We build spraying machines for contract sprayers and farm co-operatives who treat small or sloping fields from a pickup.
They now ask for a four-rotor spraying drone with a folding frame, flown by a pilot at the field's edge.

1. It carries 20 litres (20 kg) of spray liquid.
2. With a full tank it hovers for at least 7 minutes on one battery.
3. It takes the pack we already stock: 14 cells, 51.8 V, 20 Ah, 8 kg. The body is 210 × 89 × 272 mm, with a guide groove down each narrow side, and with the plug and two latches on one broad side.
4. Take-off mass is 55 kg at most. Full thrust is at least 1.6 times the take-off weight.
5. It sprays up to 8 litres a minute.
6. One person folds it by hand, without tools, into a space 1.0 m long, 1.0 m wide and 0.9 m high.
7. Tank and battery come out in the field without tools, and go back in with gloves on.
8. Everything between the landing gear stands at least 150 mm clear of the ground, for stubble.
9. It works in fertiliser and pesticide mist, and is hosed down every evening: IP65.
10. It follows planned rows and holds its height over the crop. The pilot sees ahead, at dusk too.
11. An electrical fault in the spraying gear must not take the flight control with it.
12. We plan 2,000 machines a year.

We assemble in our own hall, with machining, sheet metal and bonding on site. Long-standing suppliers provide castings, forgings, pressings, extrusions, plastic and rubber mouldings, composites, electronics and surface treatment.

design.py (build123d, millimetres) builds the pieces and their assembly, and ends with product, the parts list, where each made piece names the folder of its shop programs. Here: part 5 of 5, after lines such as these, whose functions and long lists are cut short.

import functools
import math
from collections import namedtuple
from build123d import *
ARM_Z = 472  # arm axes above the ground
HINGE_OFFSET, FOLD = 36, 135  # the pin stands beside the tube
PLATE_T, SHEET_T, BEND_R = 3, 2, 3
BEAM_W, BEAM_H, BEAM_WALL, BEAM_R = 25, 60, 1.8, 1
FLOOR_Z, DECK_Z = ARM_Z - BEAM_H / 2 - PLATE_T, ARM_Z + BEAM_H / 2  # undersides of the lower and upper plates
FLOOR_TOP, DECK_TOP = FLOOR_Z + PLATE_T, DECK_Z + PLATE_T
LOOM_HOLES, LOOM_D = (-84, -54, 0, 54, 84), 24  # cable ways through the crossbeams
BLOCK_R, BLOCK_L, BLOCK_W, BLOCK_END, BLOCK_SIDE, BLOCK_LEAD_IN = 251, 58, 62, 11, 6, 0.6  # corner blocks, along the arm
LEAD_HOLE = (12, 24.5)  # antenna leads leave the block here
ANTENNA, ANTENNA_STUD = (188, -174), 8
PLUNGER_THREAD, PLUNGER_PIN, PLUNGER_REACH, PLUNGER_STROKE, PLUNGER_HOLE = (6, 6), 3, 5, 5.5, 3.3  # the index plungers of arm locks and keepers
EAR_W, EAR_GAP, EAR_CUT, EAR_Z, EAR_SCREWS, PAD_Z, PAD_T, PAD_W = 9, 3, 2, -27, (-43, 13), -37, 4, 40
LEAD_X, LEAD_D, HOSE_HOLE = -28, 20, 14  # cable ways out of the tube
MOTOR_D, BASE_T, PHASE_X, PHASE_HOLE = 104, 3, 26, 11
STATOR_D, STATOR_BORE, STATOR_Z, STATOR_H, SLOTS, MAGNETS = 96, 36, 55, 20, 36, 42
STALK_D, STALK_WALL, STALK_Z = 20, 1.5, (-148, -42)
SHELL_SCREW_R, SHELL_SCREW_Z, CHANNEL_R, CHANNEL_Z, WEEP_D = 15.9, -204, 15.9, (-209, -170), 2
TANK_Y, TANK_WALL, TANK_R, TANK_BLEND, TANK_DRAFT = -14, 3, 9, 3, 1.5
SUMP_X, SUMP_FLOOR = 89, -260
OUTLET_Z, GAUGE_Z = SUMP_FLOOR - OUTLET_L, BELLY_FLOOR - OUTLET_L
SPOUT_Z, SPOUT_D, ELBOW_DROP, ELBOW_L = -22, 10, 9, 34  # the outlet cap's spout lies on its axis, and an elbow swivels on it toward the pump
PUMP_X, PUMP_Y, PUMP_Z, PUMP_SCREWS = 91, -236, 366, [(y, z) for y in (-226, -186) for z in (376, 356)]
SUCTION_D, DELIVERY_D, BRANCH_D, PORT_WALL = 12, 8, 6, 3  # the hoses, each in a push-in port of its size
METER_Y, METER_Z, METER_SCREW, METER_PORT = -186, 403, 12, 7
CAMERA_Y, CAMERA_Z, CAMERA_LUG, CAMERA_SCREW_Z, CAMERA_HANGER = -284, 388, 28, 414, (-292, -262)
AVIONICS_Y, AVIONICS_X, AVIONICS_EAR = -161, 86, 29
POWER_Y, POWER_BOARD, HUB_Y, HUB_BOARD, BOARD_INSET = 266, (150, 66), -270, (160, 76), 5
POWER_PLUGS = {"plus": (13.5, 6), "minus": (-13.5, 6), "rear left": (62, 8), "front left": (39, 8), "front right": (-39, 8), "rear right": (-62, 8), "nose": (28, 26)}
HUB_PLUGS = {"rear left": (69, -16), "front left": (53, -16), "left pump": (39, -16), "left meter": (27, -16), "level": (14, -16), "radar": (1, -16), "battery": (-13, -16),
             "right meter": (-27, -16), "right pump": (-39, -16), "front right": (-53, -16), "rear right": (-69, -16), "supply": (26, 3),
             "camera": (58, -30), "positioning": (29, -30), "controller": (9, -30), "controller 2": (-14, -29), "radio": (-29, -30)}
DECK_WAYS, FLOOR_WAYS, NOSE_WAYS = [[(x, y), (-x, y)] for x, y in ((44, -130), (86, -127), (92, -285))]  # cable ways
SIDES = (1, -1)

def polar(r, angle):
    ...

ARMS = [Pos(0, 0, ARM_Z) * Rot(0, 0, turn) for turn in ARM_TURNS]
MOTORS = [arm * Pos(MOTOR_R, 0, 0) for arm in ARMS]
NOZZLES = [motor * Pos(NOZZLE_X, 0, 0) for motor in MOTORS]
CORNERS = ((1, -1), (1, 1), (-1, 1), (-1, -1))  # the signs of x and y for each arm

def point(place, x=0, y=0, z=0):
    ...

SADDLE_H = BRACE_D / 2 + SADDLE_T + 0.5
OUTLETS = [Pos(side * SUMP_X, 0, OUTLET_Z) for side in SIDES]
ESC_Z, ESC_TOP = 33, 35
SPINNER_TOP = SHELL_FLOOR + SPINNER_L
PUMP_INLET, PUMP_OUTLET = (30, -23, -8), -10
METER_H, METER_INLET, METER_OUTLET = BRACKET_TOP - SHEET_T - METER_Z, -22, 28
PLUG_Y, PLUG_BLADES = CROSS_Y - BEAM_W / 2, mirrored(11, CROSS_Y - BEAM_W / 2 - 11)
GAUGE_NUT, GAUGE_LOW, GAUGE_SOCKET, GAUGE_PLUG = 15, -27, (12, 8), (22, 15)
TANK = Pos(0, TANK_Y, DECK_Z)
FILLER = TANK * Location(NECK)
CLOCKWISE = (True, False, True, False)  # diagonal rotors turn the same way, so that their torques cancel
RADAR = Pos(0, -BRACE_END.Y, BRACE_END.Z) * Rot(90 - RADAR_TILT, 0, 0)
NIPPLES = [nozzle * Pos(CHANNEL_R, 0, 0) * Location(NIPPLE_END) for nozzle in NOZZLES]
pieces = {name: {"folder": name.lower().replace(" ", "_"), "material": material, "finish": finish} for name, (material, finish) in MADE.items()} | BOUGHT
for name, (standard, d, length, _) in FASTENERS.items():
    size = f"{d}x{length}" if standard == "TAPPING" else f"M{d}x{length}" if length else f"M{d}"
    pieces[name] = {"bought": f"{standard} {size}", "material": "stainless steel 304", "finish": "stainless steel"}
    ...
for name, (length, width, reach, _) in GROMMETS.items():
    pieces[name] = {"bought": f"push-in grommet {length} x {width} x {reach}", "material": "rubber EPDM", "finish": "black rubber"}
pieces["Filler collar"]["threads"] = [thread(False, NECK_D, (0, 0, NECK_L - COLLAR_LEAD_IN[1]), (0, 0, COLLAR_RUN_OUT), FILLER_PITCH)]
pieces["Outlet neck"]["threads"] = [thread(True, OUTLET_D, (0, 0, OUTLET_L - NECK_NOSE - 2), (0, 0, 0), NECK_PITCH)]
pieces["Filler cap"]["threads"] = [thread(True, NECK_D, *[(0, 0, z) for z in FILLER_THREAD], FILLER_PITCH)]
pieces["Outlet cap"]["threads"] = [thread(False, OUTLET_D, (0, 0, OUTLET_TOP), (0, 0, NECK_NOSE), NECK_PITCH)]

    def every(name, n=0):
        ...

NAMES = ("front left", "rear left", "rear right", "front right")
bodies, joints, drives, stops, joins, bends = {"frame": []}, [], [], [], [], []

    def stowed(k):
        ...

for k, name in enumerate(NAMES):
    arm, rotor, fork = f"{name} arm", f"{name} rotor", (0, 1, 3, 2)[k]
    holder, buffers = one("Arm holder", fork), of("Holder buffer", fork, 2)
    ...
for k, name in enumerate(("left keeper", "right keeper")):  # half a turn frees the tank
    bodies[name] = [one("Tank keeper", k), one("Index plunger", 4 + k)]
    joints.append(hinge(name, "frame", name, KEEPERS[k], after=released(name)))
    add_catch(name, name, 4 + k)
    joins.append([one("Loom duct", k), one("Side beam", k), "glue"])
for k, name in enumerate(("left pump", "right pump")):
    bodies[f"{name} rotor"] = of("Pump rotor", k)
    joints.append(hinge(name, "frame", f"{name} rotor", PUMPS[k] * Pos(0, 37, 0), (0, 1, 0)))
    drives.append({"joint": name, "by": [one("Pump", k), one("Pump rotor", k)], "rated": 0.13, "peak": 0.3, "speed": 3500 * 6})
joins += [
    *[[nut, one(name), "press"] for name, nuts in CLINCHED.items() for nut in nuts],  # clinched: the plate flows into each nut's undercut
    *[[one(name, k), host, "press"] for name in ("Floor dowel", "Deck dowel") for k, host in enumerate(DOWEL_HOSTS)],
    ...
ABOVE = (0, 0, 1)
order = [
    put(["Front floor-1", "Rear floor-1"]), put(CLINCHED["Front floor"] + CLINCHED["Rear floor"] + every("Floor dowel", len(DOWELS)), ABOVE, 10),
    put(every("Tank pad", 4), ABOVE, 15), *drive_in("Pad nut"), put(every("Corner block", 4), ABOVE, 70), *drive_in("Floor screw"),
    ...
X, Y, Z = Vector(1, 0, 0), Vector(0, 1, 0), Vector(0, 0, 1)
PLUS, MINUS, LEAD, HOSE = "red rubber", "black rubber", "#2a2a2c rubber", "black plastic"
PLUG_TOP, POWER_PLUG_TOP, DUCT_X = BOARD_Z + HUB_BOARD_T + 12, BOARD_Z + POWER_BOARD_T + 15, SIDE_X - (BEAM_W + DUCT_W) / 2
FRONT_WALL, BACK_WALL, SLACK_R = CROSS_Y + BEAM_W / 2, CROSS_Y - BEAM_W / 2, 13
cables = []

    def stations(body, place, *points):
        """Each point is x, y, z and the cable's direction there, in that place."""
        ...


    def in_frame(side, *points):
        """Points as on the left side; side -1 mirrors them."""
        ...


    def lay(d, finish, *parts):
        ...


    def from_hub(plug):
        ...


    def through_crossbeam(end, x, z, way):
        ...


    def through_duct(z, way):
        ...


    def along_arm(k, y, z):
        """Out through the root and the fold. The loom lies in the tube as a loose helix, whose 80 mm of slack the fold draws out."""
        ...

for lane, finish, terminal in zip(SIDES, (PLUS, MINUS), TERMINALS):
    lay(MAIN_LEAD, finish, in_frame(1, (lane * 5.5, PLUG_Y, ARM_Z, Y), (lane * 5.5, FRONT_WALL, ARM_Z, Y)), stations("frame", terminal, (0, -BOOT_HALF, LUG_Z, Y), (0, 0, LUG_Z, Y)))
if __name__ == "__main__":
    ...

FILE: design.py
    for k, name in enumerate(NAMES):
        (side, end), arm, (x, y) = CORNERS[k], f"{name} arm", POWER_PLUGS[name]
        for lane, finish in zip(SIDES, (PLUS, MINUS)):
            across = -end * lane
            pin, hole = abs(x) + 5.5 * lane * side, LOOM_HOLES[-1 if end > 0 else -2] + 3.2 * lane * side
            run = [(pin, POWER_Y + y, POWER_PLUG_TOP, Z), ((2 * pin + hole) / 3, POWER_Y + y - 21, POWER_PLUG_TOP + 19, 0.4 * X - Y), (hole - 2, FRONT_WALL, ARM_Z + 2, -Y)]
            if end > 0:
                run += [(hole + 3, BACK_WALL + 1, ARM_Z + 2, 0.6 * X - Y), (127 + 6 * lane * side, 157 - 6 * lane * side, ARM_Z + 3 * lane, X - Y)]
            else:
                z = ARM_Z + 10 + 3.2 * lane
                run += [(hole, BACK_WALL + 4, ARM_Z + 2, -Y), (hole + 23, 180, z - 4, X), (112, 180, z, X), (DUCT_X - 4, 130, z + 4, -Y), *through_duct(z, -1), (DUCT_X - 8, -112, z - 4, -Y)]
            lay(5.5, finish, in_frame(side, *run), along_arm(k, 8 * across, 0),
                stations(arm, MOTORS[k], (LEAD_X - 24, 8 * across, -2, X), (LEAD_X, 5.8 * across, 18, Z), (LEAD_X, 5.8 * across, ESC_Z, Z)))

        hole = LOOM_HOLES[-1]
        run = through_crossbeam(-1, hole + 3 * end, ARM_Z + 5, 1)
        if end < 0:
            run += [(116, -152, ARM_Z + 12, X + Y), (140, -143, ARM_Z + 12, X - 0.5 * Y)]
        else:
            run += [(DUCT_X - 6, -115, ARM_Z - 3, Y + 0.3 * X), *through_duct(ARM_Z - 3, 1), (DUCT_X - 8, 118, ARM_Z + 6, Y)]
        lay(4, LEAD, from_hub(name), in_frame(side, *run), along_arm(k, 0, 12), stations(arm, MOTORS[k], (LEAD_X - 17, 0, 11, X), (LEAD_X - 4, 0, 24, Z), (LEAD_X - 4, 0, ESC_Z, Z)))

        port = PUMP_X - end * METER_PORT
        run = [(port, METER_Y + METER_OUTLET, METER_Z, Y), (port, FLOOR_WAYS[0][1], FLOOR_Z, Z)]
        if end < 0:
            run += [(124, -128, ARM_Z - 7, X)]
        else:
            run += [(112, -122, ARM_Z - 9, X + 0.2 * Y), *through_duct(ARM_Z - 11, 1), (DUCT_X - 8, 118, ARM_Z - 9, Y)]
        lay(BRANCH_D, HOSE, in_frame(side, *run), along_arm(k, 0, -9),
            stations(arm, NOZZLES[k], (-24, -1.5, 5, X), (0, -2, -18, -Z), (0, -2, PAD_Z, -Z), (2, -2, STALK_Z[0] + 4, -Z)), stations(arm, NIPPLES[k], (0, 0, 0, -Z)))
        lay(4, LEAD, stations(arm, NOZZLES[k], (-8, 1, ESC_Z, -Z), (-8, 1, 18, -Z), (0, 3.5, -18, -Z), (0, 3.5, PAD_Z, -Z), (-3, 3, STALK_Z[0], -Z), (-3, 3, SPINNER_TOP, -Z)))
        for x, y in [polar(2.1, angle) for angle in (0, 120, 240)]:
            lay(3.5, LEAD, stations(arm, MOTORS[k], (PHASE_X + x, y, ESC_TOP, Z), (PHASE_X + x, y, STATOR_Z, Z)))

    (x, y), hole = POWER_PLUGS["nose"], LOOM_HOLES[-2]
    to_nose = [(hole + 24, 180, ARM_Z + 16, X), (110, 181, ARM_Z + 22, X), (DUCT_X - 4, 130, ARM_Z + 24, -Y), *through_duct(ARM_Z + 22, -1), (100, -150, ARM_Z + 20, -X - Y),
               *through_crossbeam(-1, hole, ARM_Z + 7, -1)]

    def to_hub(plug):
        x, y = HUB_PLUGS[plug]
        return in_frame(1, (x + math.copysign(10, x), HUB_Y + y + 16, ARM_Z + 12, -Y - math.copysign(0.6, x) * X), (x, HUB_Y + y, PLUG_TOP, -Z))

    lay(6, LEAD, in_frame(1, (x, POWER_Y + y, POWER_PLUG_TOP - 4, Z), (x + 12, POWER_Y - 4, ARM_Z + 24, -Y + 0.5 * X), (hole, FRONT_WALL, ARM_Z + 7.8, -Y), (hole, BACK_WALL + 4, ARM_Z + 7.8, -Y), *to_nose),
        to_hub("supply"))
    lay(3.5, LEAD, in_frame(-1, (24, PLUG_BLADES[0][1], ARM_Z + 16, X), *to_nose), to_hub("battery"))

    def under_floor(plug, side, hole, z, x):
        """From the hub board through the front crossbeam and down through the floor."""
        return [*from_hub(plug), *in_frame(side, *through_crossbeam(-1, hole, z, 1), (x, FLOOR_WAYS[0][1], FLOOR_TOP + 4, -Z), (x, FLOOR_WAYS[0][1], FLOOR_Z, -Z))]

    for side, name in zip(SIDES, ("left", "right")):
        lay(4, LEAD, under_floor(f"{name} pump", side, hole + 3, ARM_Z + 5, 75), in_frame(side, (PUMP_X - 8, PUMP_Y + 76, PUMP_Z + 12, -Y)))
        lay(3, LEAD, under_floor(f"{name} meter", side, hole - 3, ARM_Z, 69), in_frame(side, (60, -160, METER_Z + 2, -Y), (PUMP_X - 18, METER_Y, METER_Z + 2, X)))
        lay(DELIVERY_D, HOSE, in_frame(side, (PUMP_X, PUMP_Y + PUMP_OUTLET, METER_Z, Y), (PUMP_X, METER_Y + METER_INLET, METER_Z, Y)))
        spout, inlet = (SUMP_X, TANK_Y - ELBOW_L, DECK_Z + OUTLET_Z + SPOUT_Z - ELBOW_DROP), (PUMP_X - PUMP_INLET[0], PUMP_Y + PUMP_INLET[1], PUMP_Z + PUMP_INLET[2])
        lay(SUCTION_D, HOSE, in_frame(side, (*spout, -Y), (52, -170, 255, Vector(-0.5, -1, 0.8)), (16, -246, 318, Z - 0.5 * Y), (*inlet, X)))
    lay(3, LEAD, under_floor("level", 1, 4, ARM_Z, 64), in_frame(1, (10, -116, 300, -Z), (3, -106, 236, 0.6 * Y - Z), (0, TANK_Y - GAUGE_PLUG[0], DECK_Z + GAUGE_Z + GAUGE_LOW - GAUGE_PLUG[1], Y)))
    lay(3.5, LEAD, under_floor("radar", -1, 4, ARM_Z, 64), in_frame(1, (0, -180, 330, -Y - Z)), stations("frame", RADAR, (0, 19, SADDLE_H + 12, -Y)))

    way_x, way_y = NOSE_WAYS[0]
    deck_x, deck_y = DECK_WAYS[0]
    lay(3, LEAD, from_hub("camera"), in_frame(1, (way_x - 13, way_y + 2, ARM_Z, X), (way_x, way_y, FLOOR_TOP + 10, -Z), (way_x, way_y, FLOOR_Z, -Z),
                                              (62, CAMERA_Y, CAMERA_Z + 10, -X - 0.5 * Z), (49, CAMERA_Y, CAMERA_Z + 7, -X)))
    lay(3, LEAD, in_frame(-1, (49, CAMERA_Y, CAMERA_Z + 7, X), (62, CAMERA_Y, CAMERA_Z + 10, X + 0.5 * Z), (way_x, way_y, FLOOR_Z, Z),
                          (AVIONICS_X + 14, -235, DECK_TOP + 8, Y + 0.3 * Z), (AVIONICS_X + 14, AVIONICS_Y - 23, DECK_TOP + 9, Y)))
    for side, plug in zip(SIDES, ("controller", "controller 2")):
        lay(5, LEAD, from_hub(plug), in_frame(side, (16, -234, DECK_TOP + 10, Y + 0.3 * Z), (22, AVIONICS_Y - 27, DECK_TOP + 12, Y)))
    lay(3, LEAD, in_frame(-1, (AVIONICS_X - 26, AVIONICS_Y - 8, DECK_TOP + 10, -X), (36, AVIONICS_Y - 8, DECK_TOP + 12, -X)))
    for side, plug in zip(SIDES, ("positioning", "radio")):
        lay(3.5, LEAD, from_hub(plug), in_frame(side, (AVIONICS_X - 24, -234, DECK_TOP + 8, Y + 0.3 * Z), (AVIONICS_X - 14, AVIONICS_Y - 23, DECK_TOP + 9, Y)))
        for k in (0, 3):  # the stubs' leads go to the positioning unit, the whips' to the radio
            own, (block_x, block_y) = CORNERS[k][0], point(ARMS[0].inverse() * Pos(*ANTENNA) * Pos(0, 0, ARM_Z))[:2]
            start = stations("frame", ARMS[k], (block_x - 3, own * block_y, side * (BEAM_H / 2 + PLATE_T - ANTENNA_STUD), -X),
                             *[(x, own * math.copysign(LEAD_HOLE[0], block_y), side * LEAD_HOLE[1], -X) for x in (BLOCK_R - BLOCK_L / 2 + BLOCK_END, BLOCK_R - BLOCK_L / 2)])
            slot = deck_x + 4 * own * side
            lay(1.13, LEAD, start, in_frame(own, (110, -140, ARM_Z + 18, -X)),
                in_frame(side, (slot, deck_y, DECK_Z - 4, Z), (slot, deck_y, DECK_TOP, Z), (AVIONICS_X - 26, AVIONICS_Y + 14 + 3 * own * side, DECK_TOP + 12, X)))

    def spraying(turns):
        """Rotors, discs and pumps after that many turns of the rotors."""
        move = {name: 360 * turns for name in ("left pump", "right pump")}
        for name, clockwise in zip(NAMES, CLOCKWISE):
            move |= {f"{name} motor": 360 * turns * (-1 if clockwise else 1), f"{name} nozzle": -1080 * turns}
        return move

    STOWING = {joint: value + spraying(5).get(joint, 0) for k in range(4) for joint, value in stowed(k).items()}
    product = {
        "name": "Folding four-rotor spraying drone, 20 litres",
        "yearly": 2000,
        "pieces": pieces,
        "bodies": bodies,
        "joins": joins,
        "joints": joints,
        "tolerances": {"together": [[f"{end} {sheet}", host] for end in ("Front", "Rear") for sheet in ("floor", "deck") for host in ("Corner block", "Side beam")]},
        "stops": stops,
        "bends": bends,
        "drives": drives,
        "tools": [{"on": "Tank-1", "at": [0, TANK_Y, ARM_Z], "payload_kg": 20}],
        "balances": True,
        "cables": cables,
        "order": order,
        "show": [
            {"move": spraying(5), "seconds": 3, "steady": True},
            {"move": {f"{name} catch": PLUNGER_STROKE for name in NAMES}, "seconds": 0.2},
            {"move": STOWING, "seconds": 0.6},
            *[{"move": {f"{end} {side} fold": angle for side in ("left", "right")}, "seconds": 0.8} for end, angle in (("rear", FOLD), ("front", FOLD), ("front", 0), ("rear", 0))],
        ],
        "carries": [{"on": ["Side beam-1", "Side beam-2"], "newtons": 215}],
        # IP65 is that of the sealed units and latched, sealed plugs, the potted controllers and the varnished boards and windings, under gasketed covers.
        # The power board's plugs are potted after wiring, the looms are sealed into their grommets, and crossbeams and wedges to the plates; resin and sealant are not drawn
        "spec": {
            "grams": 28000, "volts": 51.8, "watts": 6700, "ip": 65,
            "loads": [{"on": copy, "newtons": 240, "way": list(ABOVE)} for copy in every("Motor base", 4)],  # peak thrust, with a tenth more for gusts
            "flows": [
                *[{"of": "water", "in": point(FILLER, z=-10), "out": point(TANK * place, z=SPOUT_Z + 2)} for place in OUTLETS],
                {"of": "water", "bar": 1, "bore": 2.5, "in": point(NIPPLES[0], z=-1), "out": point(NOZZLES[0], CHANNEL_R, 0, CHANNEL_Z[0] + 1)},
            ],
        },
    }
